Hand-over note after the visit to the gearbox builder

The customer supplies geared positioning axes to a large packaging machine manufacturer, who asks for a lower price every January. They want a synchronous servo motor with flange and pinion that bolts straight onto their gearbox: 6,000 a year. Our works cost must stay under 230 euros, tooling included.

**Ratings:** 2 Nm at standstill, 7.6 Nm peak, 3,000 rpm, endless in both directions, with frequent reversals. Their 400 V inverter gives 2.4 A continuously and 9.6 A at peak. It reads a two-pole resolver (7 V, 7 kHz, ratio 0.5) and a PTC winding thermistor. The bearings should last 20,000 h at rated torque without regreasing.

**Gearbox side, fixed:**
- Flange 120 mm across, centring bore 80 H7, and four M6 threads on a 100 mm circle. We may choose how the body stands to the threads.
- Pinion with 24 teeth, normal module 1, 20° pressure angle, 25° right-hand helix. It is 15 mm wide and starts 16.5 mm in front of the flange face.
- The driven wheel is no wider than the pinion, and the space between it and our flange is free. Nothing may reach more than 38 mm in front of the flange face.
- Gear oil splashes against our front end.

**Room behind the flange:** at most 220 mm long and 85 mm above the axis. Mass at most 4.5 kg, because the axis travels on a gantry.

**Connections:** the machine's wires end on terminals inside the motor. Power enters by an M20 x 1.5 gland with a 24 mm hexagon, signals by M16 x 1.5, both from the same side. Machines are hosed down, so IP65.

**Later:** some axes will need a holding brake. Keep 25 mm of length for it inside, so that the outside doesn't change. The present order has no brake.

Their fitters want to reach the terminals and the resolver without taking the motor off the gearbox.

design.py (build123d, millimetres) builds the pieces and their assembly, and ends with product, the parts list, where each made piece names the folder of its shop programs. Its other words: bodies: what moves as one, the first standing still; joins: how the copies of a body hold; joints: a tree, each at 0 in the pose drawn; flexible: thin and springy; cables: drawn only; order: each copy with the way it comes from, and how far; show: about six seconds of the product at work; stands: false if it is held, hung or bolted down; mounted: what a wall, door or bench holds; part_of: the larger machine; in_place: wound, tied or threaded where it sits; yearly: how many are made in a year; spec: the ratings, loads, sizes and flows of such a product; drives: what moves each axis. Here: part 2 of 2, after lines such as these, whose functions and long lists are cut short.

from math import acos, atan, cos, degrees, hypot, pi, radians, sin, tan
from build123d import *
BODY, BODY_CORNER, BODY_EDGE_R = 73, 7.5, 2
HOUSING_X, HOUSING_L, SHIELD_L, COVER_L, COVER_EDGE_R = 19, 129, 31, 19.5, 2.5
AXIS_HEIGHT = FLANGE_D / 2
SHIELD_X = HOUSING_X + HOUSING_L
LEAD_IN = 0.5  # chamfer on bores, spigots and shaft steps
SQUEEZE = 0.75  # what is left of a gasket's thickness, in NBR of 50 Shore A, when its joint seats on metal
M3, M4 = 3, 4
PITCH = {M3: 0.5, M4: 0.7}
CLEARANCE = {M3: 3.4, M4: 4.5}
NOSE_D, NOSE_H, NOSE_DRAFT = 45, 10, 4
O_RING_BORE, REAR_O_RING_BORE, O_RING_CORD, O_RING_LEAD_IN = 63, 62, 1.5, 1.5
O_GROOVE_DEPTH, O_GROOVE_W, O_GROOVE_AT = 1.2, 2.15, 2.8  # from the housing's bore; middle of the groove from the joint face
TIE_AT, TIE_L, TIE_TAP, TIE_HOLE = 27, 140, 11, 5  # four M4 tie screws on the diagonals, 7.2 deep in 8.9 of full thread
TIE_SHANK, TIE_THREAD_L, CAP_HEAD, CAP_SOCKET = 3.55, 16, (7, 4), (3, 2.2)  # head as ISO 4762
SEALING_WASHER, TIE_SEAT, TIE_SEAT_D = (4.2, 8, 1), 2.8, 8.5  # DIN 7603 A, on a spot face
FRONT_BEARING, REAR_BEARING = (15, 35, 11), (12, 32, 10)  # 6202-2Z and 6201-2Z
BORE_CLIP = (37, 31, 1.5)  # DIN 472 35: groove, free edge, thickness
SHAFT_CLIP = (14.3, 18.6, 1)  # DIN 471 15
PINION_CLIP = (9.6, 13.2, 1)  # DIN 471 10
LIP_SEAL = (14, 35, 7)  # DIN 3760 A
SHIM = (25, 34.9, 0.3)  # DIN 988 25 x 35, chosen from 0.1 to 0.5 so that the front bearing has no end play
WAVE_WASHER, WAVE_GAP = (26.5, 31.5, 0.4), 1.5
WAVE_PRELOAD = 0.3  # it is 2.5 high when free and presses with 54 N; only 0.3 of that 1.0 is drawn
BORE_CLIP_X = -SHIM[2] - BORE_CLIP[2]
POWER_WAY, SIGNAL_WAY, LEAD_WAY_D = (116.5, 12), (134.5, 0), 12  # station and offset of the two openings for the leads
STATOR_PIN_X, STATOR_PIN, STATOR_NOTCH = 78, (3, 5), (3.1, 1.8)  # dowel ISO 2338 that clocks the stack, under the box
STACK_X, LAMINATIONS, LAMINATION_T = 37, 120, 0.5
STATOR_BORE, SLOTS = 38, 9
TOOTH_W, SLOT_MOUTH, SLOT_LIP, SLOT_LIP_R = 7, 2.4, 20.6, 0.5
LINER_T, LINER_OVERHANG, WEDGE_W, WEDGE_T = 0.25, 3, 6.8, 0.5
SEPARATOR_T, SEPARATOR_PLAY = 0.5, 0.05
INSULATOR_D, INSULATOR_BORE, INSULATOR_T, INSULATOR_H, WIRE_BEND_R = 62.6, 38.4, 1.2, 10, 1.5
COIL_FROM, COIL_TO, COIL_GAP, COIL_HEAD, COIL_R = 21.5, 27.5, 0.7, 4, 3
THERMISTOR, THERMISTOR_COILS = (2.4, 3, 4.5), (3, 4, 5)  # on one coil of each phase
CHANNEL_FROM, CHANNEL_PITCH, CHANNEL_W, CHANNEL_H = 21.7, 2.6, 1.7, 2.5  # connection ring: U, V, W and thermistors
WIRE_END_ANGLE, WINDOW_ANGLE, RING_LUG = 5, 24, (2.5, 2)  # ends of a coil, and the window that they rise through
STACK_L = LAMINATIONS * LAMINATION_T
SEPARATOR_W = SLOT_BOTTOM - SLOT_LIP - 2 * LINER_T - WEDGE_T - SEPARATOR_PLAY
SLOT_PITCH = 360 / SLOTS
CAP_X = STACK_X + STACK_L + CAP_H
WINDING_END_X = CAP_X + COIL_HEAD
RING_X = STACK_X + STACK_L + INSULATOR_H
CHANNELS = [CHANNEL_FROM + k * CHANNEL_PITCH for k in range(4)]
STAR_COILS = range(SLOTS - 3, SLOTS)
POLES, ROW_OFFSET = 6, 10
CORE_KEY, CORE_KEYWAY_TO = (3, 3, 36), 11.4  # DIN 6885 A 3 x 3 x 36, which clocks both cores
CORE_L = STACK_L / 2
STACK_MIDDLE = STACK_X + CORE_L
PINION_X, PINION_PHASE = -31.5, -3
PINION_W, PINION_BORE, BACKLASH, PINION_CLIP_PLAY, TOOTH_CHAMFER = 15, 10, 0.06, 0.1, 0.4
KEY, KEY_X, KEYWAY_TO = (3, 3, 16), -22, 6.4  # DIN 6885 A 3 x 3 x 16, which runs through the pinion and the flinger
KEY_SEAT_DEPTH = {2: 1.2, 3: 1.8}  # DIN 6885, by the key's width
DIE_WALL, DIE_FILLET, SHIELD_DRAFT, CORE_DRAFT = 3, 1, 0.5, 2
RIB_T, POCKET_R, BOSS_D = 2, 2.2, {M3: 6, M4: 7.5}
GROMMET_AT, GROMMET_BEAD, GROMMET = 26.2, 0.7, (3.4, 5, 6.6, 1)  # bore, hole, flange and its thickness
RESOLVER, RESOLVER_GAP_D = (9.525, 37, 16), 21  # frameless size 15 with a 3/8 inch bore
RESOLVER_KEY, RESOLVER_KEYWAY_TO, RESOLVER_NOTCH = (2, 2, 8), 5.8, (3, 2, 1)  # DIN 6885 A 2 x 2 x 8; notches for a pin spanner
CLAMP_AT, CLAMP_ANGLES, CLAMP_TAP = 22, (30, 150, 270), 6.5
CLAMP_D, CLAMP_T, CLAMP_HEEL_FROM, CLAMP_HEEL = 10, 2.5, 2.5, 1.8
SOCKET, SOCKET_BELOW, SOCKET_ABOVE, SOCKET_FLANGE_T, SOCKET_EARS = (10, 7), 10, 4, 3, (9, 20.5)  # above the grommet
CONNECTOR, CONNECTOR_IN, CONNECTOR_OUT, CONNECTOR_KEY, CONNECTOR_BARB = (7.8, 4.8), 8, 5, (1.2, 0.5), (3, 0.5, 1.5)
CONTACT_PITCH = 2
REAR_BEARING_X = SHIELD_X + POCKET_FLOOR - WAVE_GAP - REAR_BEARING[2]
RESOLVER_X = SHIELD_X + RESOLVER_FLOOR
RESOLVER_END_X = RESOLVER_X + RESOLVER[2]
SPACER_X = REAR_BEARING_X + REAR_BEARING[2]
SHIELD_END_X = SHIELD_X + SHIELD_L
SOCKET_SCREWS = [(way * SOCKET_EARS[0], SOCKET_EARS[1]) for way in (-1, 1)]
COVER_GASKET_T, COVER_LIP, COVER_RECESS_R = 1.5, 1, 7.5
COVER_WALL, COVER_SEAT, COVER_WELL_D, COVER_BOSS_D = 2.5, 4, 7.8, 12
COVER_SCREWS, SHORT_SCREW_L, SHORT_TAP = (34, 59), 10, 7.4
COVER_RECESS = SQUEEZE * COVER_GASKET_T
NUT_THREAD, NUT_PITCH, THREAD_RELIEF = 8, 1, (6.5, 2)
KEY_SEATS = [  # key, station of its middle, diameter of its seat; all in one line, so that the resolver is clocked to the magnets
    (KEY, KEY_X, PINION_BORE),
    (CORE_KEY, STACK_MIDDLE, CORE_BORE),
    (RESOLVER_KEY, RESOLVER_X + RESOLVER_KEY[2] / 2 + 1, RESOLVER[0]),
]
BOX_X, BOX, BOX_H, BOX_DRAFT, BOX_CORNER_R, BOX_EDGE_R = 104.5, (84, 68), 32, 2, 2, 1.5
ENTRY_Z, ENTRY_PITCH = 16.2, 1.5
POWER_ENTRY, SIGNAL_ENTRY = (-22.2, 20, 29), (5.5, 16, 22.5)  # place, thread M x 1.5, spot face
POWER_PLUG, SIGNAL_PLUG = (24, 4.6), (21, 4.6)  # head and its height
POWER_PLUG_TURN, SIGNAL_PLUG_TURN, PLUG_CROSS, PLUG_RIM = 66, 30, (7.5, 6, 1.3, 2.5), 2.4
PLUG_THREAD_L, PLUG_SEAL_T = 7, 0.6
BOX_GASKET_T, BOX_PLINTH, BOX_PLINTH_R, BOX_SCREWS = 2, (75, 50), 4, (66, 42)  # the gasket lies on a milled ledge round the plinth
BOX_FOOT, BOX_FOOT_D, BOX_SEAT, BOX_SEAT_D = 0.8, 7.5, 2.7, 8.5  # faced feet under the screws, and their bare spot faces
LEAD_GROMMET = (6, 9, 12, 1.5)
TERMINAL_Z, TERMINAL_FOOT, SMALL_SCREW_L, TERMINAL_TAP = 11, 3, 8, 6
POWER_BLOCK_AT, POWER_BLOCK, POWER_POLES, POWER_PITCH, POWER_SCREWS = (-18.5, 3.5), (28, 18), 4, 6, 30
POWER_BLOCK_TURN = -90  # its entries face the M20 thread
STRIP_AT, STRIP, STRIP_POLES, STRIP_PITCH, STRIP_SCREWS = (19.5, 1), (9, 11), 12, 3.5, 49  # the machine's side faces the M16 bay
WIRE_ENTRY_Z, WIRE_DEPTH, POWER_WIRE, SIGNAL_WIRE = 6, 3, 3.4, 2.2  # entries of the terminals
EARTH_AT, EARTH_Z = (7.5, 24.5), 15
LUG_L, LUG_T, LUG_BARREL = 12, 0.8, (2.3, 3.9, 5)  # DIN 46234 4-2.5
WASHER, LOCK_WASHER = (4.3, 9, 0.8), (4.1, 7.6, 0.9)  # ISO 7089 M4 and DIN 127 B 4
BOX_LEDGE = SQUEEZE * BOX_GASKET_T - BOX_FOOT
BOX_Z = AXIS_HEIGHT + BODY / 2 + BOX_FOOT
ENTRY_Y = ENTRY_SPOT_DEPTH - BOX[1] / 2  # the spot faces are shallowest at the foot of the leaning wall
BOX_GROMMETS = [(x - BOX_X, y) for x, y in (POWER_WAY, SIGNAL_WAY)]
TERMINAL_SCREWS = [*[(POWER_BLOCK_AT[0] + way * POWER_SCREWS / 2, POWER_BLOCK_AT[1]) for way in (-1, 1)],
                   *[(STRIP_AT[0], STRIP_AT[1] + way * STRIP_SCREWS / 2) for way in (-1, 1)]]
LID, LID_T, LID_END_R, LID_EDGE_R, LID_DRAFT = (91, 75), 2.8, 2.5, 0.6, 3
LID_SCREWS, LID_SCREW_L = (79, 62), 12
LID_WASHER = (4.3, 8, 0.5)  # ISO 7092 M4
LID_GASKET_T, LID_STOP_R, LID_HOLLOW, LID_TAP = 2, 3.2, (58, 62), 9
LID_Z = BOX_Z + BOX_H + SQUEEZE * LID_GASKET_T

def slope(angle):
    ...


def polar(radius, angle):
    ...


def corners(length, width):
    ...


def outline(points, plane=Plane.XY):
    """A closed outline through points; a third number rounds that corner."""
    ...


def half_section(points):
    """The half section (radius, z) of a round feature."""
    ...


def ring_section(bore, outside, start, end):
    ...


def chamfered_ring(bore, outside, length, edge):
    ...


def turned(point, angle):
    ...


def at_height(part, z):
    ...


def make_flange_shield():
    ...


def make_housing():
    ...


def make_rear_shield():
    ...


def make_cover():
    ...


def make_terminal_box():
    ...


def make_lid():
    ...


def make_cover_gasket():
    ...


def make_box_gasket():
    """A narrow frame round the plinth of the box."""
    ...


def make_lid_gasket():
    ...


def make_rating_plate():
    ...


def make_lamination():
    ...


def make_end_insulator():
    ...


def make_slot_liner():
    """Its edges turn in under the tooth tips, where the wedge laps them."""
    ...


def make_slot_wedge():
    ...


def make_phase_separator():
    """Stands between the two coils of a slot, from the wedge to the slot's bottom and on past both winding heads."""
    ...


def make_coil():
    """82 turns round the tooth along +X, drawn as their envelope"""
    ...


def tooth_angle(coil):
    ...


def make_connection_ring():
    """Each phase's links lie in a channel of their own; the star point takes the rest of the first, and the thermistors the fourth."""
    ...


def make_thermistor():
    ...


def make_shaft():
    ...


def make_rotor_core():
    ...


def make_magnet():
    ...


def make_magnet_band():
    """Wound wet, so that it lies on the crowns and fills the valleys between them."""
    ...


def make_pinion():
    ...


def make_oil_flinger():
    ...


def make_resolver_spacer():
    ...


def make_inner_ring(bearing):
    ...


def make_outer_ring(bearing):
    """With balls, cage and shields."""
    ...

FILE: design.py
def make_circlip(sizes):
    """An open ring with two eyes for the pliers; for a bore, it tapers toward them."""
    groove, edge, thickness = sizes
    inward = edge < groove
    eye = groove / 2 + (-2.6 if inward else 1.6)
    with BuildPart() as clip:
        with BuildSketch():
            Circle(max(groove, edge) / 2)
            with Locations((0, 0.4 * inward)):
                Circle(min(groove, edge) / 2, mode=Mode.SUBTRACT)
            with Locations((-2.3, eye - 0.1), (2.3, eye - 0.1)):
                Circle(1.6)
                Circle(0.7, mode=Mode.SUBTRACT)
            Circle(groove / 2, mode=Mode.INTERSECT if inward else Mode.SUBTRACT)
            Rectangle(1.6, groove, align=(Align.CENTER, Align.MIN), mode=Mode.SUBTRACT)
        extrude(amount=thickness)
    return clip.part


def make_lip_seal():
    """Open toward the oil; the garter spring presses the lip on its track."""
    shaft, outside, width = LIP_SEAL
    lip, rim = shaft / 2, outside / 2
    with BuildPart() as seal:
        revolve(half_section([(rim, 0), (rim, width - LEAD_IN), (rim - LEAD_IN, width), (lip + 1.5, width), (lip - 0.2, 2),
                              (lip + 0.7, 0.8), (lip + 3, 0.8, 0.8), (lip + 3, width - 2), (rim - 2, width - 2), (rim - 2, 0)]), Axis.Z)
    return seal.part


def make_o_ring(bore):
    with BuildPart() as ring:
        Torus((bore + O_RING_CORD) / 2, O_RING_CORD / 2)
    return ring.part


def make_wave_washer():
    """Three waves, drawn a little into the ring that they press."""
    bore, outside, thickness = WAVE_WASHER
    rise = WAVE_GAP + WAVE_PRELOAD - thickness
    with BuildLine() as rims:
        for d in (bore, outside):
            Spline(*[(*polar(d / 2, a), rise * (1 - cos(radians(3 * a))) / 2) for a in range(0, 360, 15)], periodic=True)
    with BuildPart() as washer:
        add(Solid.extrude(Face.make_surface_from_curves(*rims.edges()), (0, 0, thickness)))
    return washer.part


def make_key(sizes):
    width, height, length = sizes
    with BuildPart() as key:
        with BuildSketch():
            SlotOverall(length, width)
        extrude(amount=height)
    return key.part


def make_dowel():
    diameter, length = STATOR_PIN
    with BuildPart() as dowel:
        Cylinder(diameter / 2, length, align=(Align.CENTER, Align.CENTER, Align.MIN))
        chamfer(dowel.edges().filter_by(GeomType.CIRCLE), 0.2)
    return dowel.part


def make_resolver_rotor():
    bore, _, length = RESOLVER
    with BuildPart() as rotor:
        revolve(chamfered_ring(bore, RESOLVER_GAP_D - 0.6, length, LEAD_IN), Axis.Z)
        revolve(ring_section(RESOLVER_GAP_D - 3, RESOLVER_GAP_D, 6, 8), Axis.Z, mode=Mode.SUBTRACT)
        Box(RESOLVER_KEYWAY_TO, RESOLVER_KEY[0], length, align=(Align.MIN, Align.CENTER, Align.MIN), mode=Mode.SUBTRACT)
    return rotor.part


def make_resolver_stator():
    _, outside, length = RESOLVER
    with BuildPart() as stator:
        revolve(chamfered_ring(RESOLVER_GAP_D, outside - 0.02, length, 0.3), Axis.Z)
        with Locations((0, 0, length)), PolarLocations(outside / 2, 2):
            Box(*RESOLVER_NOTCH, align=(Align.MAX, Align.CENTER, Align.MAX), mode=Mode.SUBTRACT)
    return stator.part


def connector_section(play):
    """With a key on one side, so that it goes in one way only."""
    with BuildSketch() as section:
        Rectangle(CONNECTOR[0] + 2 * play, CONNECTOR[1] + 2 * play)
        with Locations((CONTACT_PITCH, -CONNECTOR[1] / 2)):
            Rectangle(CONNECTOR_KEY[0] + 2 * play, 2 * (CONNECTOR_KEY[1] + play))
    return section.sketch


def make_resolver_socket():
    """From the underside of its flange."""
    ears = [(x, y - GROMMET_AT) for x, y in SOCKET_SCREWS]
    width, _, length = CONNECTOR_BARB
    with BuildPart() as socket:
        with BuildSketch():
            for ear in ears:
                SlotCenterPoint((ear[0] / 2, ear[1] / 2), ear, BOSS_D[M3])
            with Locations(*ears):
                Circle(CLEARANCE[M3] / 2, mode=Mode.SUBTRACT)
        extrude(amount=SOCKET_FLANGE_T)
        with Locations((0, 0, -SOCKET_BELOW)):
            Box(*SOCKET, SOCKET_BELOW + SOCKET_ABOVE, align=(Align.CENTER, Align.CENTER, Align.MIN))
        extrude(Pos(0, 0, SOCKET_ABOVE) * connector_section(0.1), -CONNECTOR_IN, mode=Mode.SUBTRACT)
        # window for the plug's latch
        with Locations((0, SOCKET[1] / 2, SOCKET_ABOVE - CONNECTOR_IN / 2)):
            Box(width + 0.4, SOCKET[1] / 2, length + 0.2, mode=Mode.SUBTRACT)
    return socket.part


def make_resolver_plug():
    """From the mouth of its socket."""
    width, height, length = CONNECTOR_BARB
    side, middle = CONNECTOR[1] / 2, -CONNECTOR_IN / 2
    with BuildPart() as plug:
        extrude(Pos(0, 0, -CONNECTOR_IN) * connector_section(0), CONNECTOR_IN + CONNECTOR_OUT)
        extrude(outline([(side, middle - length / 2), (side + height, middle + length / 2), (side, middle + length / 2)], Plane.YZ), width / 2, both=True)
    return plug.part


def make_resolver_clamp():
    """Rocks on its heel at +X, so that its toe presses the resolver whatever their heights."""
    with BuildPart() as clamp:
        with Locations((0, 0, -CLAMP_HEEL)):
            Cylinder(CLAMP_D / 2, CLAMP_HEEL + CLAMP_T, align=(Align.CENTER, Align.CENTER, Align.MIN))
        with Locations((CLAMP_HEEL_FROM, 0)):
            Box(CLAMP_D, CLAMP_D, CLAMP_HEEL, align=(Align.MAX, Align.CENTER, Align.MAX), mode=Mode.SUBTRACT)
        Hole(CLEARANCE[M3] / 2)
    return clamp.part


def make_grommet(sizes):
    """Pushed in from its flange's side, until the tapered bead springs out behind the wall."""
    bore, hole, flange, lip = sizes
    with BuildPart() as grommet:
        revolve(half_section([(bore / 2, -lip, 0.3), (hole / 2 - 0.2, -lip), (hole / 2 + GROMMET_BEAD, -0.3), (hole / 2 + GROMMET_BEAD, 0),
                              (hole / 2, 0), (hole / 2, DIE_WALL), (flange / 2, DIE_WALL), (flange / 2, DIE_WALL + lip, 0.4),
                              (bore / 2, DIE_WALL + lip, 0.4)]), Axis.Z)
    return grommet.part


def make_terminals(size, poles, pitch, screws, wire):
    """A row of terminals along Y, with a wire entry on each side of each pole and a foot at each end."""
    width, height = size
    with BuildPart() as block:
        Box(width, poles * pitch, height, align=(Align.CENTER, Align.CENTER, Align.MIN))
        chamfer(block.edges().filter_by(Axis.Y).group_by(Axis.Z)[-1], width / 6)
        Box(min(width, 10), screws + 7, TERMINAL_FOOT, align=(Align.CENTER, Align.CENTER, Align.MIN))
        with GridLocations(0, screws, 1, 2):
            Hole(CLEARANCE[M3] / 2)
        for side in (-1, 1):
            with Locations(Plane((side * width / 2, 0, WIRE_ENTRY_Z), x_dir=(0, 1, 0), z_dir=(side, 0, 0))), GridLocations(pitch, 0, poles, 1):
                Hole(wire / 2, WIRE_DEPTH)
        with Locations((0, 0, height)), GridLocations(width / 2.8, pitch, 1 + (width > 10), poles):
            Hole(wire / 2, 2.5)
    return block.part


def make_cable_lug():
    bore, outside, length = LUG_BARREL
    with BuildPart() as lug:
        with BuildSketch():
            Circle(4)
            Rectangle(LUG_L, 2.4, align=(Align.MIN, Align.CENTER))
            Circle(WASHER[0] / 2, mode=Mode.SUBTRACT)
        extrude(amount=LUG_T)
        with Locations(Plane((LUG_L, 0, LUG_T + bore / 2 - 0.1), z_dir=(1, 0, 0))):
            Cylinder(outside / 2, length, align=(Align.CENTER, Align.CENTER, Align.MAX))
            Hole(bore / 2, WIRE_DEPTH)
    return lug.part


def make_plug(thread, head):
    diameter, height = head
    with BuildPart() as plug:
        with BuildSketch(Plane.XZ):
            with BuildLine():
                rim = Polyline((0, -2), (thread / 2 - 2.5, -2), (thread / 2 - 2.5, -PLUG_THREAD_L), (thread / 2 - 0.8, -PLUG_THREAD_L),
                               (thread / 2, 0.8 - PLUG_THREAD_L), (thread / 2, 0), (diameter / 2, 0), (diameter / 2, PLUG_RIM))
                dome = TangentArc((0, height), rim @ 1, tangent=(1, 0))
                Line(rim @ 0, dome @ 0)
            make_face()
        revolve(axis=Axis.Z)
        fillet(at_height(plug, PLUG_RIM), 1.2)
        long, short, width, depth = PLUG_CROSS
        with BuildSketch(Plane.XY.offset(height)):
            SlotOverall(long, width)
            SlotOverall(short, width, rotation=90)
        extrude(amount=-depth, mode=Mode.SUBTRACT)
    return plug.part


def make_washer(sizes):
    with BuildPart() as washer:
        revolve(ring_section(sizes[0], sizes[1], 0, sizes[2]), Axis.Z)
    return washer.part


def shank(size, length):
    tip = 0.12 * size
    return [(0, -length), (size / 2 - tip, -length), (size / 2, tip - length), (size / 2, 0)]


def cap_head():
    diameter, height = CAP_HEAD
    return [(diameter / 2, 0), (diameter / 2, height - 0.4), (diameter / 2 - 0.4, height), (0, height)]


def socket_screw(stem):
    with BuildPart() as screw:
        revolve(half_section(stem + cap_head()), Axis.Z)
        with BuildSketch(Plane.XY.offset(CAP_HEAD[1])):
            RegularPolygon(CAP_SOCKET[0] / 2, 6, major_radius=False)
        extrude(amount=-CAP_SOCKET[1], mode=Mode.SUBTRACT)
    return screw.part


def make_cap_screw(length):
    """ISO 4762 M4."""
    return socket_screw(shank(M4, length))


def make_tie_screw():
    """Longer than stock screws: the shank has the wire's size, and the thread is rolled up from it."""
    end = TIE_THREAD_L - TIE_L
    return socket_screw([*shank(M4, TIE_L)[:3], (M4 / 2, end), (TIE_SHANK / 2, end), (TIE_SHANK / 2, 0)])


def make_pan_screw(size, length):
    """ISO 7045."""
    head, height = {M3: (5.6, 2.4), M4: (8, 3.1)}[size]
    with BuildPart() as screw:
        with BuildSketch(Plane.XZ):
            with BuildLine():
                side = Polyline(*shank(size, length), (head / 2, 0), (head / 2, 0.55 * height))
                dome = TangentArc((0, height), side @ 1, tangent=(1, 0))
                Line(side @ 0, dome @ 0)
            make_face()
        revolve(axis=Axis.Z)
        fillet(at_height(screw, 0.55 * height), 0.2 * size)
        with Locations((0, 0, height)):
            Box(size, size / 5, 1.2 * height, mode=Mode.SUBTRACT)
            Box(size / 5, size, 1.2 * height, mode=Mode.SUBTRACT)
    return screw.part


def make_nut():
    """ISO 10511 M8 x 1, with its locking collar."""
    with BuildPart() as nut:
        with BuildSketch():
            RegularPolygon(6.5, 6, major_radius=False)
        extrude(amount=9.2)
        revolve(half_section([(NUT_THREAD / 2, 0), (6.4, 0), (7.6, 0.8), (7.6, 6), (6.4, 6.8), (6.1, 6.8), (6.1, 8.3), (5.2, 9.2),
                              (NUT_THREAD / 2, 9.2)]), Axis.Z, mode=Mode.INTERSECT)
    return nut.part


# ---------------------------------------------------------------- places

def on_axis(x, turn=0.0):
    """A round piece on the motor's axis, at station x."""
    return Location(Plane((x, 0, AXIS_HEIGHT), x_dir=(0, 1, 0), z_dir=(1, 0, 0))) * Rot(0, 0, turn)


def in_box(x, y, z):
    return Location((BOX_X + x, y, BOX_Z + z))


def in_entry(entry, out, turn=0.0):
    return in_box(entry[0], ENTRY_Y - out, ENTRY_Z) * Rot(90, 0, 0) * Rot(0, 0, turn)


def in_key_seat(key, x, diameter):
    return on_axis(x, PINION_PHASE) * Pos(diameter / 2 - KEY_SEAT_DEPTH[key[0]], 0) * Rot(0, 90, 0)


def pole_angle(magnet):
    """The front row lags the keys by half the offset, and the rear row leads them."""
    row, pole = divmod(magnet, POLES)
    return PINION_PHASE + (row - 0.5) * ROW_OFFSET + pole * 360 / POLES


FLIP = Rot(0, 180, 0)
TIES = corners(2 * TIE_AT, 2 * TIE_AT)

if __name__ == "__main__":
    lamination, insulator, liner, wedge, coil = make_lamination(), make_end_insulator(), make_slot_liner(), make_slot_wedge(), make_coil()
    core, magnet, separator, clamp = make_rotor_core(), make_magnet(), make_phase_separator(), make_resolver_clamp()
    tie_screw, tie_washer, short_screw = make_tie_screw(), make_washer(SEALING_WASHER), make_cap_screw(SHORT_SCREW_L)
    small_screw, lid_screw, lid_washer = make_pan_screw(M3, SMALL_SCREW_L), make_pan_screw(M4, LID_SCREW_L), make_washer(LID_WASHER)
    lid_seats = [Location((BOX_X + x, y, LID_Z + LID_T)) for x, y in corners(*LID_SCREWS)]
    thermistor, lock_washer, grommet = make_thermistor(), make_washer(LOCK_WASHER), make_grommet(LEAD_GROMMET)
    box_seats = [in_box(x, y, BOX_SEAT) for x, y in corners(*BOX_SCREWS)]
    earth_seat = in_box(*EARTH_AT, EARTH_Z + LUG_T + WASHER[2])
    power_block = make_terminals(POWER_BLOCK, POWER_POLES, POWER_PITCH, POWER_SCREWS, POWER_WIRE)
    slot_angles = [tooth_angle(k) + SLOT_PITCH / 2 for k in range(SLOTS)]
    clamp_places = [on_axis(RESOLVER_END_X, angle) * Pos(CLAMP_AT, 0) for angle in CLAMP_ANGLES]
    shield_top = on_axis(SHIELD_X + SHIELD_L / 2) * Pos(0, BODY / 2 - SHIELD_L / 2 * slope(SHIELD_DRAFT)) * Rot(SHIELD_DRAFT - 90, 0, 90)
    in_slots = [on_axis(STACK_MIDDLE, angle) * Pos(SLOT_LIP + LINER_T, 0) * Rot(0, 90, 0) for angle in slot_angles]
    socket_place, seal_t = on_axis(SHIELD_END_X) * Pos(0, GROMMET_AT), PLUG_SEAL_T / SQUEEZE
    assembly = Compound(children=[
        on_axis(0) * make_flange_shield(),  # Flange shield-1
        on_axis(HOUSING_X) * make_housing(),  # Stator housing-1
        on_axis(SHIELD_X) * make_rear_shield(),  # Rear shield-1
        on_axis(SHIELD_END_X) * make_cover(),  # Cover-1
        on_axis(SHIELD_END_X + (COVER_RECESS - COVER_GASKET_T) / 2) * make_cover_gasket(),  # Cover gasket-1
        *[on_axis(SHIELD_END_X + COVER_SEAT) * Pos(at) * short_screw for at in corners(*COVER_SCREWS)],  # Cover screw
        on_axis(HOUSING_X + O_GROOVE_AT) * make_o_ring(O_RING_BORE),  # O-ring-1
        on_axis(SHIELD_X - O_GROOVE_AT) * make_o_ring(REAR_O_RING_BORE),  # Rear O-ring-1
        *[on_axis(SHIELD_X + TIE_SEAT) * Pos(at) * tie_washer for at in TIES],  # Sealing washer
        *[on_axis(SHIELD_X + TIE_SEAT + SEALING_WASHER[2]) * Pos(at) * tie_screw for at in TIES],  # Tie screw
        shield_top * make_rating_plate(),  # Rating plate-1
        *[on_axis(STACK_X + k * LAMINATION_T) * lamination for k in range(LAMINATIONS)],  # Lamination
        *[place * insulator for place in (on_axis(STACK_X) * FLIP, on_axis(STACK_X + STACK_L))],  # End insulator
        *[on_axis(STACK_X - LINER_OVERHANG, angle) * liner for angle in slot_angles],  # Slot liner
        *[place * wedge for place in in_slots],  # Slot wedge
        *[place * Pos(0, SEPARATOR_T / 2, WEDGE_T + SEPARATOR_W / 2) * Rot(90, 0, 0) * separator for place in in_slots],  # Phase separator
        *[on_axis(STACK_MIDDLE, tooth_angle(k)) * coil for k in range(SLOTS)],  # Coil
        *[on_axis(CAP_X, tooth_angle(k)) * Pos(COIL_TO + THERMISTOR[0] / 2, 0) * thermistor for k in THERMISTOR_COILS],  # Thermistor
        on_axis(RING_X) * make_connection_ring(),  # Connection ring-1
        Location((STATOR_PIN_X, 0, AXIS_HEIGHT + BODY / 2 - STATOR_PIN[1])) * make_dowel(),  # Stator pin-1
        on_axis(0, PINION_PHASE) * make_shaft(),  # Shaft-1
        in_key_seat(*KEY_SEATS[1]) * make_key(CORE_KEY),  # Core key-1
        *[on_axis(STACK_MIDDLE, PINION_PHASE) * Rot(turn, 0, 0) * core for turn in (180, 0)],  # Rotor core
        *[on_axis(STACK_X + k // POLES * CORE_L, pole_angle(k)) * magnet for k in range(2 * POLES)],  # Magnet
        on_axis(STACK_X, pole_angle(0)) * make_magnet_band(),  # Magnet band-1
        on_axis(0) * make_inner_ring(FRONT_BEARING),  # Front bearing inner ring-1
        on_axis(0) * make_outer_ring(FRONT_BEARING),  # Front bearing outer ring-1

        on_axis(-SHIM[2]) * make_washer(SHIM),  # Bearing shim-1
        on_axis(BORE_CLIP_X) * make_circlip(BORE_CLIP),  # Bore circlip-1
        on_axis(-SHAFT_CLIP[2]) * make_circlip(SHAFT_CLIP),  # Shaft circlip-1
        on_axis(-NOSE_H) * make_lip_seal(),  # Lip seal-1
        on_axis(REAR_BEARING_X) * make_inner_ring(REAR_BEARING),  # Rear bearing inner ring-1
        on_axis(REAR_BEARING_X) * make_outer_ring(REAR_BEARING),  # Rear bearing outer ring-1
        on_axis(SPACER_X - WAVE_PRELOAD) * make_wave_washer(),  # Wave washer-1
        on_axis(PINION_X + PINION_W, PINION_PHASE) * make_oil_flinger(),  # Oil flinger-1
        in_key_seat(*KEY_SEATS[0]) * make_key(KEY),  # Key-1
        on_axis(PINION_X, PINION_PHASE) * make_pinion(),  # Pinion-1
        on_axis(PINION_X - PINION_CLIP_PLAY - PINION_CLIP[2]) * make_circlip(PINION_CLIP),  # Pinion circlip-1
        on_axis(SPACER_X) * make_resolver_spacer(),  # Resolver spacer-1
        in_key_seat(*KEY_SEATS[2]) * make_key(RESOLVER_KEY),  # Resolver key-1
        on_axis(RESOLVER_X, PINION_PHASE) * make_resolver_rotor(),  # Resolver rotor-1
        on_axis(RESOLVER_X) * make_resolver_stator(),  # Resolver stator-1
        on_axis(RESOLVER_END_X) * make_nut(),  # Resolver nut-1
        *[place * clamp for place in clamp_places],  # Resolver clamp
        *[place * Pos(0, 0, CLAMP_T) * small_screw for place in clamp_places],  # Clamp screw
        on_axis(SHIELD_X) * Pos(0, GROMMET_AT) * make_grommet(GROMMET),  # Resolver grommet-1
        socket_place * make_resolver_socket(),  # Resolver socket-1
        *[on_axis(SHIELD_END_X + SOCKET_FLANGE_T) * Pos(at) * small_screw for at in SOCKET_SCREWS],  # Socket screw
        socket_place * Pos(0, 0, SOCKET_ABOVE) * make_resolver_plug(),  # Resolver plug-1
        in_box(0, 0, BOX_LEDGE - (1 + SQUEEZE) / 2 * BOX_GASKET_T) * make_box_gasket(),  # Box gasket-1
        in_box(0, 0, 0) * make_terminal_box(),  # Terminal box-1
        *[in_box(x, y, 0) * grommet for x, y in BOX_GROMMETS],  # Box grommet
        *[place * lock_washer for place in (*box_seats, earth_seat)],  # Lock washer
        *[place * Pos(0, 0, LOCK_WASHER[2]) * short_screw for place in box_seats],  # Box screw
        in_box(*POWER_BLOCK_AT, TERMINAL_Z) * Rot(0, 0, POWER_BLOCK_TURN) * power_block,  # Power terminal block-1
        in_box(*STRIP_AT, TERMINAL_Z) * make_terminals(STRIP, STRIP_POLES, STRIP_PITCH, STRIP_SCREWS, SIGNAL_WIRE),  # Signal terminal strip-1
        *[in_box(x, y, TERMINAL_Z + TERMINAL_FOOT) * small_screw for x, y in TERMINAL_SCREWS],  # Terminal screw
        in_box(*EARTH_AT, EARTH_Z) * Rot(0, 0, 180) * make_cable_lug(),  # Earth lug-1
        in_box(*EARTH_AT, EARTH_Z + LUG_T) * make_washer(WASHER),  # Earth washer-1
        earth_seat * Pos(0, 0, LOCK_WASHER[2]) * make_pan_screw(M4, SMALL_SCREW_L),  # Earth screw-1
        in_box(0, 0, BOX_H - (1 - SQUEEZE) / 2 * LID_GASKET_T) * make_lid_gasket(),  # Lid gasket-1
        Location((BOX_X, 0, LID_Z)) * make_lid(),  # Lid-1
        *[place * lid_washer for place in lid_seats],  # Lid washer
        *[place * Pos(0, 0, LID_WASHER[2]) * lid_screw for place in lid_seats],  # Lid screw
        in_entry(POWER_ENTRY, (PLUG_SEAL_T - seal_t) / 2) * make_washer((POWER_ENTRY[1], POWER_PLUG[0] - 0.5, seal_t)),  # Power plug seal-1
        in_entry(POWER_ENTRY, PLUG_SEAL_T, POWER_PLUG_TURN) * make_plug(POWER_ENTRY[1], POWER_PLUG),  # Power plug-1
        in_entry(SIGNAL_ENTRY, (PLUG_SEAL_T - seal_t) / 2) * make_washer((SIGNAL_ENTRY[1], SIGNAL_PLUG[0] - 0.5, seal_t)),  # Signal plug seal-1
        in_entry(SIGNAL_ENTRY, PLUG_SEAL_T, SIGNAL_PLUG_TURN) * make_plug(SIGNAL_ENTRY[1], SIGNAL_PLUG),  # Signal plug-1
    ])


# ---------------------------------------------------------------- wiring

BEAD_END_X, BEAD_LEAD_ANGLE = CAP_X + THERMISTOR[2], 1.5
JACKET_END_Z = BOX_Z + DIE_WALL + LEAD_GROMMET[3]


def round_axis(x, radius, angle):
    y, z = polar(radius, angle)
    return Vector(x, y, AXIS_HEIGHT + z)


def lead(d, finish, *points, bend=4):
    """A lead on the frame through points, each corner bent to so many diameters."""
    points = [Vector(point) for point in points]
    through = [(points[0], (points[1] - points[0]).normalized())]
    for before, corner, after in zip(points, points[1:], points[2:]):
        arrive, leave = (corner - before).normalized(), (after - corner).normalized()
        reach = bend * d * slope(arrive.get_angle(leave) / 2)
        through += [(corner - arrive * reach, arrive), (corner + leave * reach, leave)] if reach > d else [(corner, (arrive + leave).normalized())]
    through.append((points[-1], (points[-1] - points[-2]).normalized()))
    return {"d": d, "finish": finish, "through": [["frame", list(at), list(way)] for at, way in through]}


def wire_end(at, turn, side, size, poles, pitch, pole):
    """The floor of a terminal's wire entry on the motor's side; the opposite entry is the machine's."""
    x, y = turned((side * (size[0] / 2 - WIRE_DEPTH), (pole - (poles + 1) / 2) * pitch), turn)
    return Vector(BOX_X + at[0] + x, at[1] + y, BOX_Z + TERMINAL_Z + WIRE_ENTRY_Z)


def power_terminal(pole):
    return wire_end(POWER_BLOCK_AT, POWER_BLOCK_TURN, -1, POWER_BLOCK, POWER_POLES, POWER_PITCH, pole)


def phase_lead(pole, finish):
    """Through the connection ring and the power grommet, then along the floor, under the earth lead and up behind the block."""
    coil, end = pole - 1, power_terminal(pole)
    start = round_axis(WINDING_END_X, CHANNELS[coil], tooth_angle(coil) - WIRE_END_ANGLE)
    dx, dy = polar(1.8, 270 - 120 * coil)
    x, y, low = POWER_WAY[0] + dx, POWER_WAY[1] + dy, BOX_Z + 9.5
    return lead(1.5, finish, start, (x, start.Y, start.Z), (x, y, AXIS_HEIGHT + CHANNELS[2]), (x, y, low),
                (end.X + 11, end.Y + 4 + 2 * pole, low), (end.X, end.Y + 11, end.Z), end, bend=3.2)


def along_channel(x, radius, start, end):
    """Points in a channel of the connection ring, between two angles."""
    steps = round(abs(end - start) / 10)
    return [round_axis(x, radius, start + (end - start) * k / steps) for k in range(steps + 1)]


def link(d, finish, face, radius, start, end):
    """From a face of the winding head up through a window, along the floor of a channel, and down again."""
    way = along_channel(RING_X + INSULATOR_T + d, radius, start, end)
    return lead(d, finish, round_axis(face, radius, start), *way, round_axis(face, radius, end), bend=3.2)


def coil_link(first, second, channel, ends=(1, -1)):
    start, end = (tooth_angle(coil) + side * WIRE_END_ANGLE for coil, side in zip((first, second), ends))
    return link(0.5, "copper", WINDING_END_X, CHANNELS[channel], start, end)


def to_strip(x, y, pole):
    end = wire_end(STRIP_AT, 0, 1, STRIP, STRIP_POLES, STRIP_PITCH, pole)
    return (x, y, JACKET_END_Z + 2), (x, end.Y, end.Z), end


def resolver_lead(pole, finish):
    """From the resolver to its plug, in a loop that lets the stator be turned to zero."""
    column, row = divmod(pole - 1, 2)
    start = Vector(RESOLVER_END_X, (pole - 3.5) * 1.5, AXIS_HEIGHT + (RESOLVER_GAP_D + RESOLVER[1]) / 4)
    end = Vector(SHIELD_END_X + SOCKET_ABOVE + CONNECTOR_OUT, (column - 1) * CONTACT_PITCH, AXIS_HEIGHT + GROMMET_AT + (row - 0.5) * CONTACT_PITCH)
    loop = end.X + 4 + row
    return lead(0.8, finish, start, (loop, start.Y, start.Z), (loop, end.Y, end.Z), end)


def resolver_cable():
    """Three twisted pairs in a jacket, from the socket to the box; the two grommets hold it 16 clear of the shaft."""
    x, y = SIGNAL_WAY
    high = AXIS_HEIGHT + GROMMET_AT
    return lead(3.2, "grey plastic", (SHIELD_END_X - SOCKET_BELOW, 0, high), (x, y, high), (x, y, JACKET_END_Z), bend=3.1)


def resolver_core(pole, finish):
    dx, dy = polar(1, (240, 300, 180, 0, 120, 60)[pole - 1])
    x, y = SIGNAL_WAY[0] + dx, SIGNAL_WAY[1] + dy
    return lead(0.8, finish, (x, y, JACKET_END_Z), *to_strip(x, y, pole), bend=3.2)


def thermistor_lead(pole, coil):
    """The far bead's lead comes back along the channel; both follow the housing's wall to the signal grommet."""
    first, radius, near = coil == THERMISTOR_COILS[0], CHANNELS[3], tooth_angle(THERMISTOR_COILS[0])
    start, leaves = (near - BEAD_LEAD_ANGLE,) * 2 if first else (tooth_angle(coil) + BEAD_LEAD_ANGLE, near + WINDOW_ANGLE / 3)
    back = [] if first else along_channel(RING_X + INSULATOR_T + CHANNEL_H - 0.4, radius, start, leaves)
    dx, dy = polar(2.3, 195 if first else 165)
    x, y = SIGNAL_WAY[0] + dx, SIGNAL_WAY[1] + dy
    return lead(0.8, "black plastic", round_axis(BEAD_END_X, radius, start), *back, round_axis(x - 12 - 2 * first, radius, leaves),
                round_axis(x - 5 - 2 * first, radius, 130), (x, y, AXIS_HEIGHT + GROMMET_AT + first), *to_strip(x, y, pole), bend=3.2)


def thermistor_link(first, second):
    return link(0.8, "black plastic", BEAD_END_X, CHANNELS[3], tooth_angle(first) + BEAD_LEAD_ANGLE, tooth_angle(second) - BEAD_LEAD_ANGLE)


def earth_lead():
    end = power_terminal(POWER_POLES)
    lug = Vector(BOX_X + EARTH_AT[0] - LUG_L + WIRE_DEPTH, EARTH_AT[1], BOX_Z + EARTH_Z + LUG_T + LUG_BARREL[0] / 2 - 0.1)
    return lead(2.2, "yellow plastic", lug, (end.X, lug.Y, lug.Z), end, bend=3.1)


# ---------------------------------------------------------------- product

def copies(name, count, first=1):
    return [f"{name}-{k}" for k in range(first, first + count)]


def put(what, way, travel):
    return {"put": [what] if isinstance(what, str) else what, "from": way, "travel": travel}


def made(folder, material, finish):
    return {"folder": folder, "material": material, "finish": finish}


def plug_thread(entry):
    return [{"male": True, "d": entry[1], "pitch": ENTRY_PITCH, "from": [0, 0, 0], "to": [0, 0, -PLUG_THREAD_L]}]


PAINT = "#678085 paint"
FRONT, REAR, ABOVE, BELOW, SIDE = [-1, 0, 0], [1, 0, 0], [0, 0, 1], [0, 0, -1], [0, -1, 0]
KEY_SIDE = [0, *polar(1, PINION_PHASE)]
STACK, MAGNETS = copies("Lamination", LAMINATIONS), copies("Magnet", 2 * POLES)
LINERS, WEDGES, COILS = copies("Slot liner", SLOTS), copies("Slot wedge", SLOTS), copies("Coil", SLOTS)
SEPARATORS = copies("Phase separator", SLOTS)
THERMISTORS, LOCK_WASHERS = copies("Thermistor", len(THERMISTOR_COILS)), copies("Lock washer", 5)
RESOLVER_NAME = "frameless brushless resolver, size 15, 2 poles, 7 V 7 kHz, ratio 0.5"

product = {
    "name": "Synchronous servo motor with resolver, gearbox flange and pinion",
    "yearly": 6000,
    "pieces": {
        "Flange shield": made("flange_shield", "cast iron", PAINT),
        "Stator housing": made("housing", "aluminium 6063-T6", PAINT),
        "Rear shield": made("rear_shield", "aluminium A380", PAINT),
        "Cover": made("cover", "aluminium A380", PAINT),
        "Terminal box": made("terminal_box", "aluminium A380", PAINT),
        "Lid": made("lid", "aluminium A380", PAINT),
        "Cover gasket": made("cover_gasket", "rubber NBR", "black rubber"),
        "Box gasket": made("box_gasket", "rubber NBR", "black rubber"),
        "Lid gasket": made("lid_gasket", "rubber NBR", "black rubber"),
        "Rating plate": made("rating_plate", "aluminium 1050-H14", "aluminium"),
        "Lamination": made("lamination", "electrical steel M400-50A", "steel"),
        "End insulator": made("end_insulator", "PPS-GF40", "black plastic"),
        "Connection ring": made("connection_ring", "PPS-GF40", "black plastic"),
        "Phase separator": made("phase_separator", "PET", "white plastic"),
        "Slot liner": made("slot_liner", "PET", "white plastic"),
        "Slot wedge": made("slot_wedge", "PET", "white plastic"),
        "Shaft": made("shaft", "alloy steel 42CrMo4", "steel"),
        "Rotor core": made("rotor_core", "sintered steel", "steel"),
        "Pinion": made("pinion", "case-hardening steel 16MnCr5", "steel"),
        "Oil flinger": made("oil_flinger", "steel DC01", "zinc steel"),
        "Resolver spacer": made("resolver_spacer", "free-cutting steel 11SMnPb30", "steel"),
        "Tie screw": {**made("tie_screw", "bolt steel 23MnB4", "blackened steel"),
                      "threads": [{"male": True, "d": M4, "pitch": PITCH[M4], "from": [0, 0, -TIE_L], "to": [0, 0, TIE_THREAD_L - TIE_L]}]},
        "Coil": {"bought": "enamelled copper winding wire 0.475 mm, class F, 82 turns, 400 V 2.4 A",
                 "material": "copper", "finish": "copper", "grams": 21.5},
        "Thermistor": {"bought": "PTC thermistor 150 C, one bead of a triple set, DIN 44082, reinforced insulation 4 kV in two shrink sleeves",
                       "finish": "blue plastic", "grams": 0.1},
        "Stator pin": {"bought": "ISO2338 3x5"},
        "Magnet": {"bought": "sintered NdFeB arc magnet N42SH, nickel plated", "finish": "nickel", "grams": 8.7},  # north and south out in turn
        "Magnet band": {"bought": "glass fibre banding tape with epoxy resin", "finish": "#c9b777 plastic", "grams": 13},
        "Front bearing inner ring": {"bought": "BEARING 6202"},
        "Front bearing outer ring": {"bought": "BEARING 6202"},
        "Rear bearing inner ring": {"bought": "BEARING 6201"},
        "Rear bearing outer ring": {"bought": "BEARING 6201"},
        "Bearing shim": {"bought": "shim ring DIN 988 25 x 35 x 0.3", "material": "steel DC01", "finish": "steel"},
        "Bore circlip": {"bought": "circlip DIN 472 35 x 1.5", "material": "spring steel", "finish": "blackened steel", "flexible": True},
        "Shaft circlip": {"bought": "circlip DIN 471 15 x 1", "material": "spring steel", "finish": "blackened steel", "flexible": True},
        "Pinion circlip": {"bought": "circlip DIN 471 10 x 1", "material": "spring steel", "finish": "blackened steel", "flexible": True},
        "Wave washer": {"bought": "wave spring washer 26.5 x 31.5 x 0.4, 2.5 high, for bearing 6201",
                        "material": "spring steel", "finish": "blackened steel", "flexible": True},
        "Lip seal": {"bought": "radial shaft seal DIN 3760 A 14 x 35 x 7 FKM", "material": "rubber FKM", "finish": "#5a3a2c rubber", "grams": 9},
        "O-ring": {"bought": "ORING 63x1.5", "material": "rubber NBR"},
        "Rear O-ring": {"bought": "ORING 62x1.5", "material": "rubber NBR"},
        "Key": {"bought": "parallel key DIN 6885 A 3 x 3 x 16", "material": "steel C45", "finish": "steel"},
        "Core key": {"bought": "parallel key DIN 6885 A 3 x 3 x 36", "material": "steel C45", "finish": "steel"},
        "Resolver key": {"bought": "parallel key DIN 6885 A 2 x 2 x 8", "material": "steel C45", "finish": "steel"},
        "Resolver rotor": {"bought": RESOLVER_NAME, "finish": "steel", "grams": 25},
        "Resolver stator": {"bought": RESOLVER_NAME, "finish": "aluminium", "grams": 60},
        "Resolver nut": {"bought": "ISO10511 M8x1"},
        "Resolver clamp": {"bought": "synchro clamp M3", "material": "stainless steel 303", "finish": "steel"},
        "Clamp screw": {"bought": "ISO7045 M3x8"},
        "Resolver socket": {"bought": "keyed connector socket with flange, 6 poles, pitch 2, 100 V 3 A",
                            "material": "PA6 V0", "finish": "white plastic", "grams": 2},
        "Resolver plug": {"bought": "keyed connector plug with latch, 6 poles, pitch 2, 100 V 3 A",
                          "material": "PA6 V0", "finish": "white plastic", "grams": 1},
        "Socket screw": {"bought": "ISO7045 M3x8"},
        "Resolver grommet": {"bought": "push-in grommet 3.4 x 5 x 3", "material": "rubber NBR", "finish": "black rubber"},
        "Box grommet": {"bought": "push-in grommet 6 x 9 x 3", "material": "rubber NBR", "finish": "black rubber"},
        "Lock washer": {"bought": "lock washer DIN 127 B 4", "material": "spring steel", "finish": "zinc steel"},
        "Sealing washer": {"bought": "sealing washer DIN 7603 A 4 x 8", "material": "copper", "finish": "copper"},
        "Cover screw": {"bought": "ISO4762 M4x10", "finish": PAINT},
        "Box screw": {"bought": "ISO4762 M4x10"},
        "Lid washer": {"bought": "washer ISO 7092 M4", "material": "steel DC01", "finish": PAINT},
        "Lid screw": {"bought": "ISO7045 M4x12", "finish": PAINT},
        "Power terminal block": {"bought": "spring cage terminal block, 4 poles, 2.5 mm2, 500 V 24 A",
                                 "material": "PA6 V0", "finish": "grey plastic", "grams": 18},
        "Signal terminal strip": {"bought": "screw terminal strip, 12 poles, pitch 3.5, 1 mm2, 160 V 6 A",
                                  "material": "PA6 V0", "finish": "green plastic", "grams": 14},
        "Terminal screw": {"bought": "ISO7045 M3x8"},
        "Earth lug": {"bought": "ring terminal DIN 46234 4-2.5", "material": "copper", "finish": "tin"},
        "Earth washer": {"bought": "ISO7089 M4"},
        "Earth screw": {"bought": "ISO7045 M4x8"},
        "Power plug": {"bought": "blanking plug M20 x 1.5, IP68", "material": "PA6-GF30", "finish": PAINT, "threads": plug_thread(POWER_ENTRY)},
        "Signal plug": {"bought": "blanking plug M16 x 1.5, IP68", "material": "PA6-GF30", "finish": PAINT, "threads": plug_thread(SIGNAL_ENTRY)},
        "Power plug seal": {"bought": "flat sealing ring M20", "material": "rubber NBR", "finish": "black rubber"},
        "Signal plug seal": {"bought": "flat sealing ring M16", "material": "rubber NBR", "finish": "black rubber"},
    },
    "bodies": {
        "frame": ["Stator housing-1"],
        "rotor": ["Shaft-1", *copies("Rotor core", 2), *MAGNETS, "Magnet band-1", "Front bearing inner ring-1", "Rear bearing inner ring-1",
                  "Shaft circlip-1", "Oil flinger-1", "Key-1", "Pinion-1", "Pinion circlip-1",
                  "Core key-1", "Resolver key-1", "Resolver spacer-1", "Resolver rotor-1", "Resolver nut-1"],
    },
    "joins": [
        *[[a, b, "glue"] for a, b in zip(STACK, STACK[1:])],  # bonding varnish
        *[[sheet, "Stator housing-1", "press"] for sheet in STACK],  # shrink fit
        ["End insulator-1", STACK[0], "glue"], ["End insulator-2", STACK[-1], "glue"],
        # the impregnating resin bonds liners, coils, wedges, separators, beads and ring, and the links in its channels
        *[[liner, "End insulator-1", "glue"] for liner in LINERS],
        *[[piece, liner, "glue"] for pieces in (COILS, WEDGES) for piece, liner in zip(pieces, LINERS)],
        *[[separator, wedge, "glue"] for separator, wedge in zip(SEPARATORS, WEDGES)],
        *[[bead, COILS[k], "glue"] for bead, k in zip(THERMISTORS, THERMISTOR_COILS)],
        ["Connection ring-1", "End insulator-2", "glue"],
        *[[piece, "Shaft-1", "press"] for piece in (*copies("Rotor core", 2), "Front bearing inner ring-1", "Rear bearing inner ring-1", "Pinion-1")],
        *[[magnet, f"Rotor core-{k // POLES + 1}", "glue"] for k, magnet in enumerate(MAGNETS)],
        *[["Magnet band-1", magnet, "glue"] for magnet in MAGNETS],
        ["Bore circlip-1", "Flange shield-1", "snap"], ["Shaft circlip-1", "Shaft-1", "snap"], ["Pinion circlip-1", "Shaft-1", "snap"],
        ["Lip seal-1", "Flange shield-1", "press"], ["Stator pin-1", "Stator housing-1", "press"],
        ["Rating plate-1", "Rear shield-1", "glue"], ["Resolver plug-1", "Resolver socket-1", "snap"],
        # each gasket is glued on one side, and stays on the part that is taken off
        ["Cover gasket-1", "Cover-1", "glue"], ["Lid gasket-1", "Lid-1", "glue"], ["Box gasket-1", "Terminal box-1", "glue"],
    ],
    "joints": [{"name": "rotor", "type": "hinge", "on": "frame", "moves": "rotor", "at": [FRONT_BEARING[2] / 2, 0, AXIS_HEIGHT], "axis": [1, 0, 0]}],
    # 3 x 82 turns a phase in 0.99 T give 57 V per 1000 rpm and, cold, 2.3 Nm at 2.4 A and 8.3 Nm at 9.6 A.
    # A phase has 3.9 ohm, so 2.4 A lose 67 W cold; the rating holds only if the gearbox takes a part of that heat.
    "drives": [{"joint": "rotor", "by": ["Coil-1", "Magnet-1"], "rated": 2, "peak": 7.6, "speed": 18000, "brake": False}],
    # Rails, all from the inverter, which fuses them and whose stop circuit cuts the phases; there is no brake, fan or board.
    # The plugs close the entries as delivered; the machine's cables come with glands that take their place and grip them.
    #   3 x 400 V, 2.4 A (9.6 A peak): M20 entry, power terminals U, V, W, double-insulated leads of 0.5 mm2 through the power grommet,
    #     three coils in series each, and a welded star point; poles 1 to 3 in the order U, V, W turn the shaft clockwise,
    #     seen from the pinion (IEC 60034-8), which is the way that the resolver counts up
    #   protective earth: M20 entry, terminal PE, lead of 1.5 mm2, earth screw on a bare boss of the box;
    #     from there bare feet and screws to the housing, joint faces to both shields, and corner stops to the lid
    #   resolver, 7 V 7 kHz 40 mA: M16 entry, strip 1 and 2 (reference), 3 and 4 (cosine), 5 and 6 (sine), a jacketed cable through the
    #     signal grommet and the resolver grommet to the socket under the cover, then the plug and six leads
    #   thermistors, 10 V and 3 mA at most: M16 entry, strip 9 and 10, double-insulated 600 V leads through the signal grommet,
    #     three beads in series on the rear winding head
    "cables": [
        *[phase_lead(pole, f"{colour} plastic") for pole, colour in enumerate(("black", "red", "blue"), 1)],
        *[coil_link(k, k + 3, k % 3) for k in range(SLOTS - 3)],
        *[coil_link(*pair, 0, ends=(1, 1)) for pair in zip(STAR_COILS, STAR_COILS[1:])],
        resolver_cable(),
        *[wire(pole, f"{colour} plastic") for wire in (resolver_lead, resolver_core)
          for pole, colour in enumerate(("pink", "grey", "red", "blue", "yellow", "green"), 1)],
        thermistor_lead(9, THERMISTOR_COILS[0]), thermistor_lead(10, THERMISTOR_COILS[-1]),
        *[thermistor_link(*pair) for pair in zip(THERMISTOR_COILS, THERMISTOR_COILS[1:])],
        earth_lead(),
    ],
    # Screws without a lock washer go in with medium thread locker: tie screws to 2.2 Nm, clamp and socket screws to 0.3 Nm,
    # and lid and cover screws to 1.4 Nm, on their metal stops.
    "order": [
        {"group": "stator", "steps": [
            {"put": [STACK[0]]},
            *[put(sheet, REAR, 5) for sheet in STACK[1:]],
            put("End insulator-1", FRONT, 15), put("End insulator-2", REAR, 15),
            put(LINERS, REAR, 80),
            {"put": COILS, "in_place": "wound"},
            put(WEDGES, REAR, 80), put(SEPARATORS, REAR, 85),
            put(THERMISTORS, REAR, 10), put("Connection ring-1", REAR, 10),
        ]},
        # the socket's cable is drawn through the grommet while the shield lies on the bench
        {"group": "rear end", "steps": [
            {"put": ["Rear shield-1"]},
            put("Rear O-ring-1", FRONT, 10), put("Resolver grommet-1", REAR, 35), put("Wave washer-1", FRONT, 20),
            put("Resolver socket-1", REAR, 15), put(copies("Socket screw", 2), REAR, 15),
        ]},
        {"group": "rotor and flange", "steps": [
            {"put": ["Shaft-1"]},
            # the cores go on at 200 C, with play, and shrink tight; the magnets are magnetised after bonding
            put("Core key-1", KEY_SIDE, 15), put("Rotor core-2", FRONT, 140), put("Rotor core-1", FRONT, 110),
            *[put(magnet, [0, *polar(1, pole_angle(k))], 10) for k, magnet in enumerate(MAGNETS)],
            {"put": ["Magnet band-1"], "in_place": "wound"},  # the rotor is then balanced; no correction is drawn
            put(["Rear bearing inner ring-1", "Rear bearing outer ring-1"], REAR, 55),
            put("Resolver spacer-1", REAR, 45), put("Resolver key-1", KEY_SIDE, 15),
            put("Flange shield-1", FRONT, 65),
            put(["Front bearing inner ring-1", "Front bearing outer ring-1"], FRONT, 50),
            put("Shaft circlip-1", FRONT, 40), put("Bearing shim-1", FRONT, 40), put("Bore circlip-1", FRONT, 40), put("Lip seal-1", FRONT, 35),
            put("O-ring-1", REAR, 180),
        ]},
        {"group": "box", "steps": [{"put": ["Terminal box-1"]}, put(copies("Box grommet", 2), ABOVE, 35), put("Box gasket-1", BELOW, 10)]},
        {"group": "cover", "steps": [{"put": ["Cover-1"]}, put("Cover gasket-1", FRONT, 10)]},
        {"group": "lid", "steps": [{"put": ["Lid-1"]}, put("Lid gasket-1", BELOW, 10)]},
        {"put": ["Stator housing-1"]},
        # the stator slides into the hot housing with its notch on the pin; its leads and the socket's cable are led up
        # through their openings from the open rear end, before the shield closes it
        put("Stator pin-1", ABOVE, 10), put("@stator", FRONT, 100), put("@rear end", REAR, 15), put("@rotor and flange", FRONT, 185),
        put(copies("Sealing washer", 4), REAR, 40), put(copies("Tie screw", 4), REAR, 180),
        # the warm pinion is pressed on while the shaft's rear end is still free to stand on an anvil, so the bearings take none of it
        put("Key-1", KEY_SIDE, 15), put("Oil flinger-1", FRONT, 25),
        put("Pinion-1", FRONT, 20), put("Pinion circlip-1", FRONT, 5),
        put(["Resolver rotor-1", "Resolver stator-1"], REAR, 35), put("Resolver nut-1", REAR, 20), put("Resolver plug-1", REAR, 15),
        # pin and keys leave the zero a few degrees off: a pin spanner turns the resolver's stator to it before the clamps are tightened
        put(copies("Resolver clamp", 3), REAR, 10), put(copies("Clamp screw", 3), REAR, 15),
        put("@box", ABOVE, 30), put(LOCK_WASHERS[:4], ABOVE, 35), put(copies("Box screw", 4), ABOVE, 45),
        put(["Power terminal block-1", "Signal terminal strip-1"], ABOVE, 30), put(copies("Terminal screw", 4), ABOVE, 35),
        put("Earth lug-1", ABOVE, 25), put("Earth washer-1", ABOVE, 25), put(LOCK_WASHERS[4], ABOVE, 25), put("Earth screw-1", ABOVE, 30),
        put("@cover", REAR, 20), put(copies("Cover screw", 4), REAR, 30),
        put("@lid", ABOVE, 15), put(copies("Lid washer", 4), ABOVE, 10), put(copies("Lid screw", 4), ABOVE, 20),
        put(["Power plug seal-1", "Signal plug seal-1"], SIDE, 10), put(["Power plug-1", "Signal plug-1"], SIDE, 15),
        put("Rating plate-1", ABOVE, 10),
    ],
    "show": [{"move": {"rotor": 90}, "seconds": 0.8}, {"move": {"rotor": 180}, "seconds": 0.8},
             {"move": {"rotor": 900}, "seconds": 2.2}, {"move": {"rotor": 0}, "seconds": 2.2}],
    "stands": False,
    "mounted": ["Flange shield-1"],
    "part_of": "geared servo axis",
    "spec": {
        "grams": 4000,
        "volts": 400, "watts": 630, "ip": 65,
        "mates": [["Flange shield-1", "PCD 100"]],
        # the peak torque, and what the teeth make of it along and across the shaft
        "loads": [{"joint": "rotor", "newton_metres": 7.6},
                  *[{"on": "Pinion-1", "newtons": 270, "way": way} for way in (FRONT, REAR)],
                  {"on": "Pinion-1", "newtons": 620, "way": [0, 0, -1]}],
    },
}
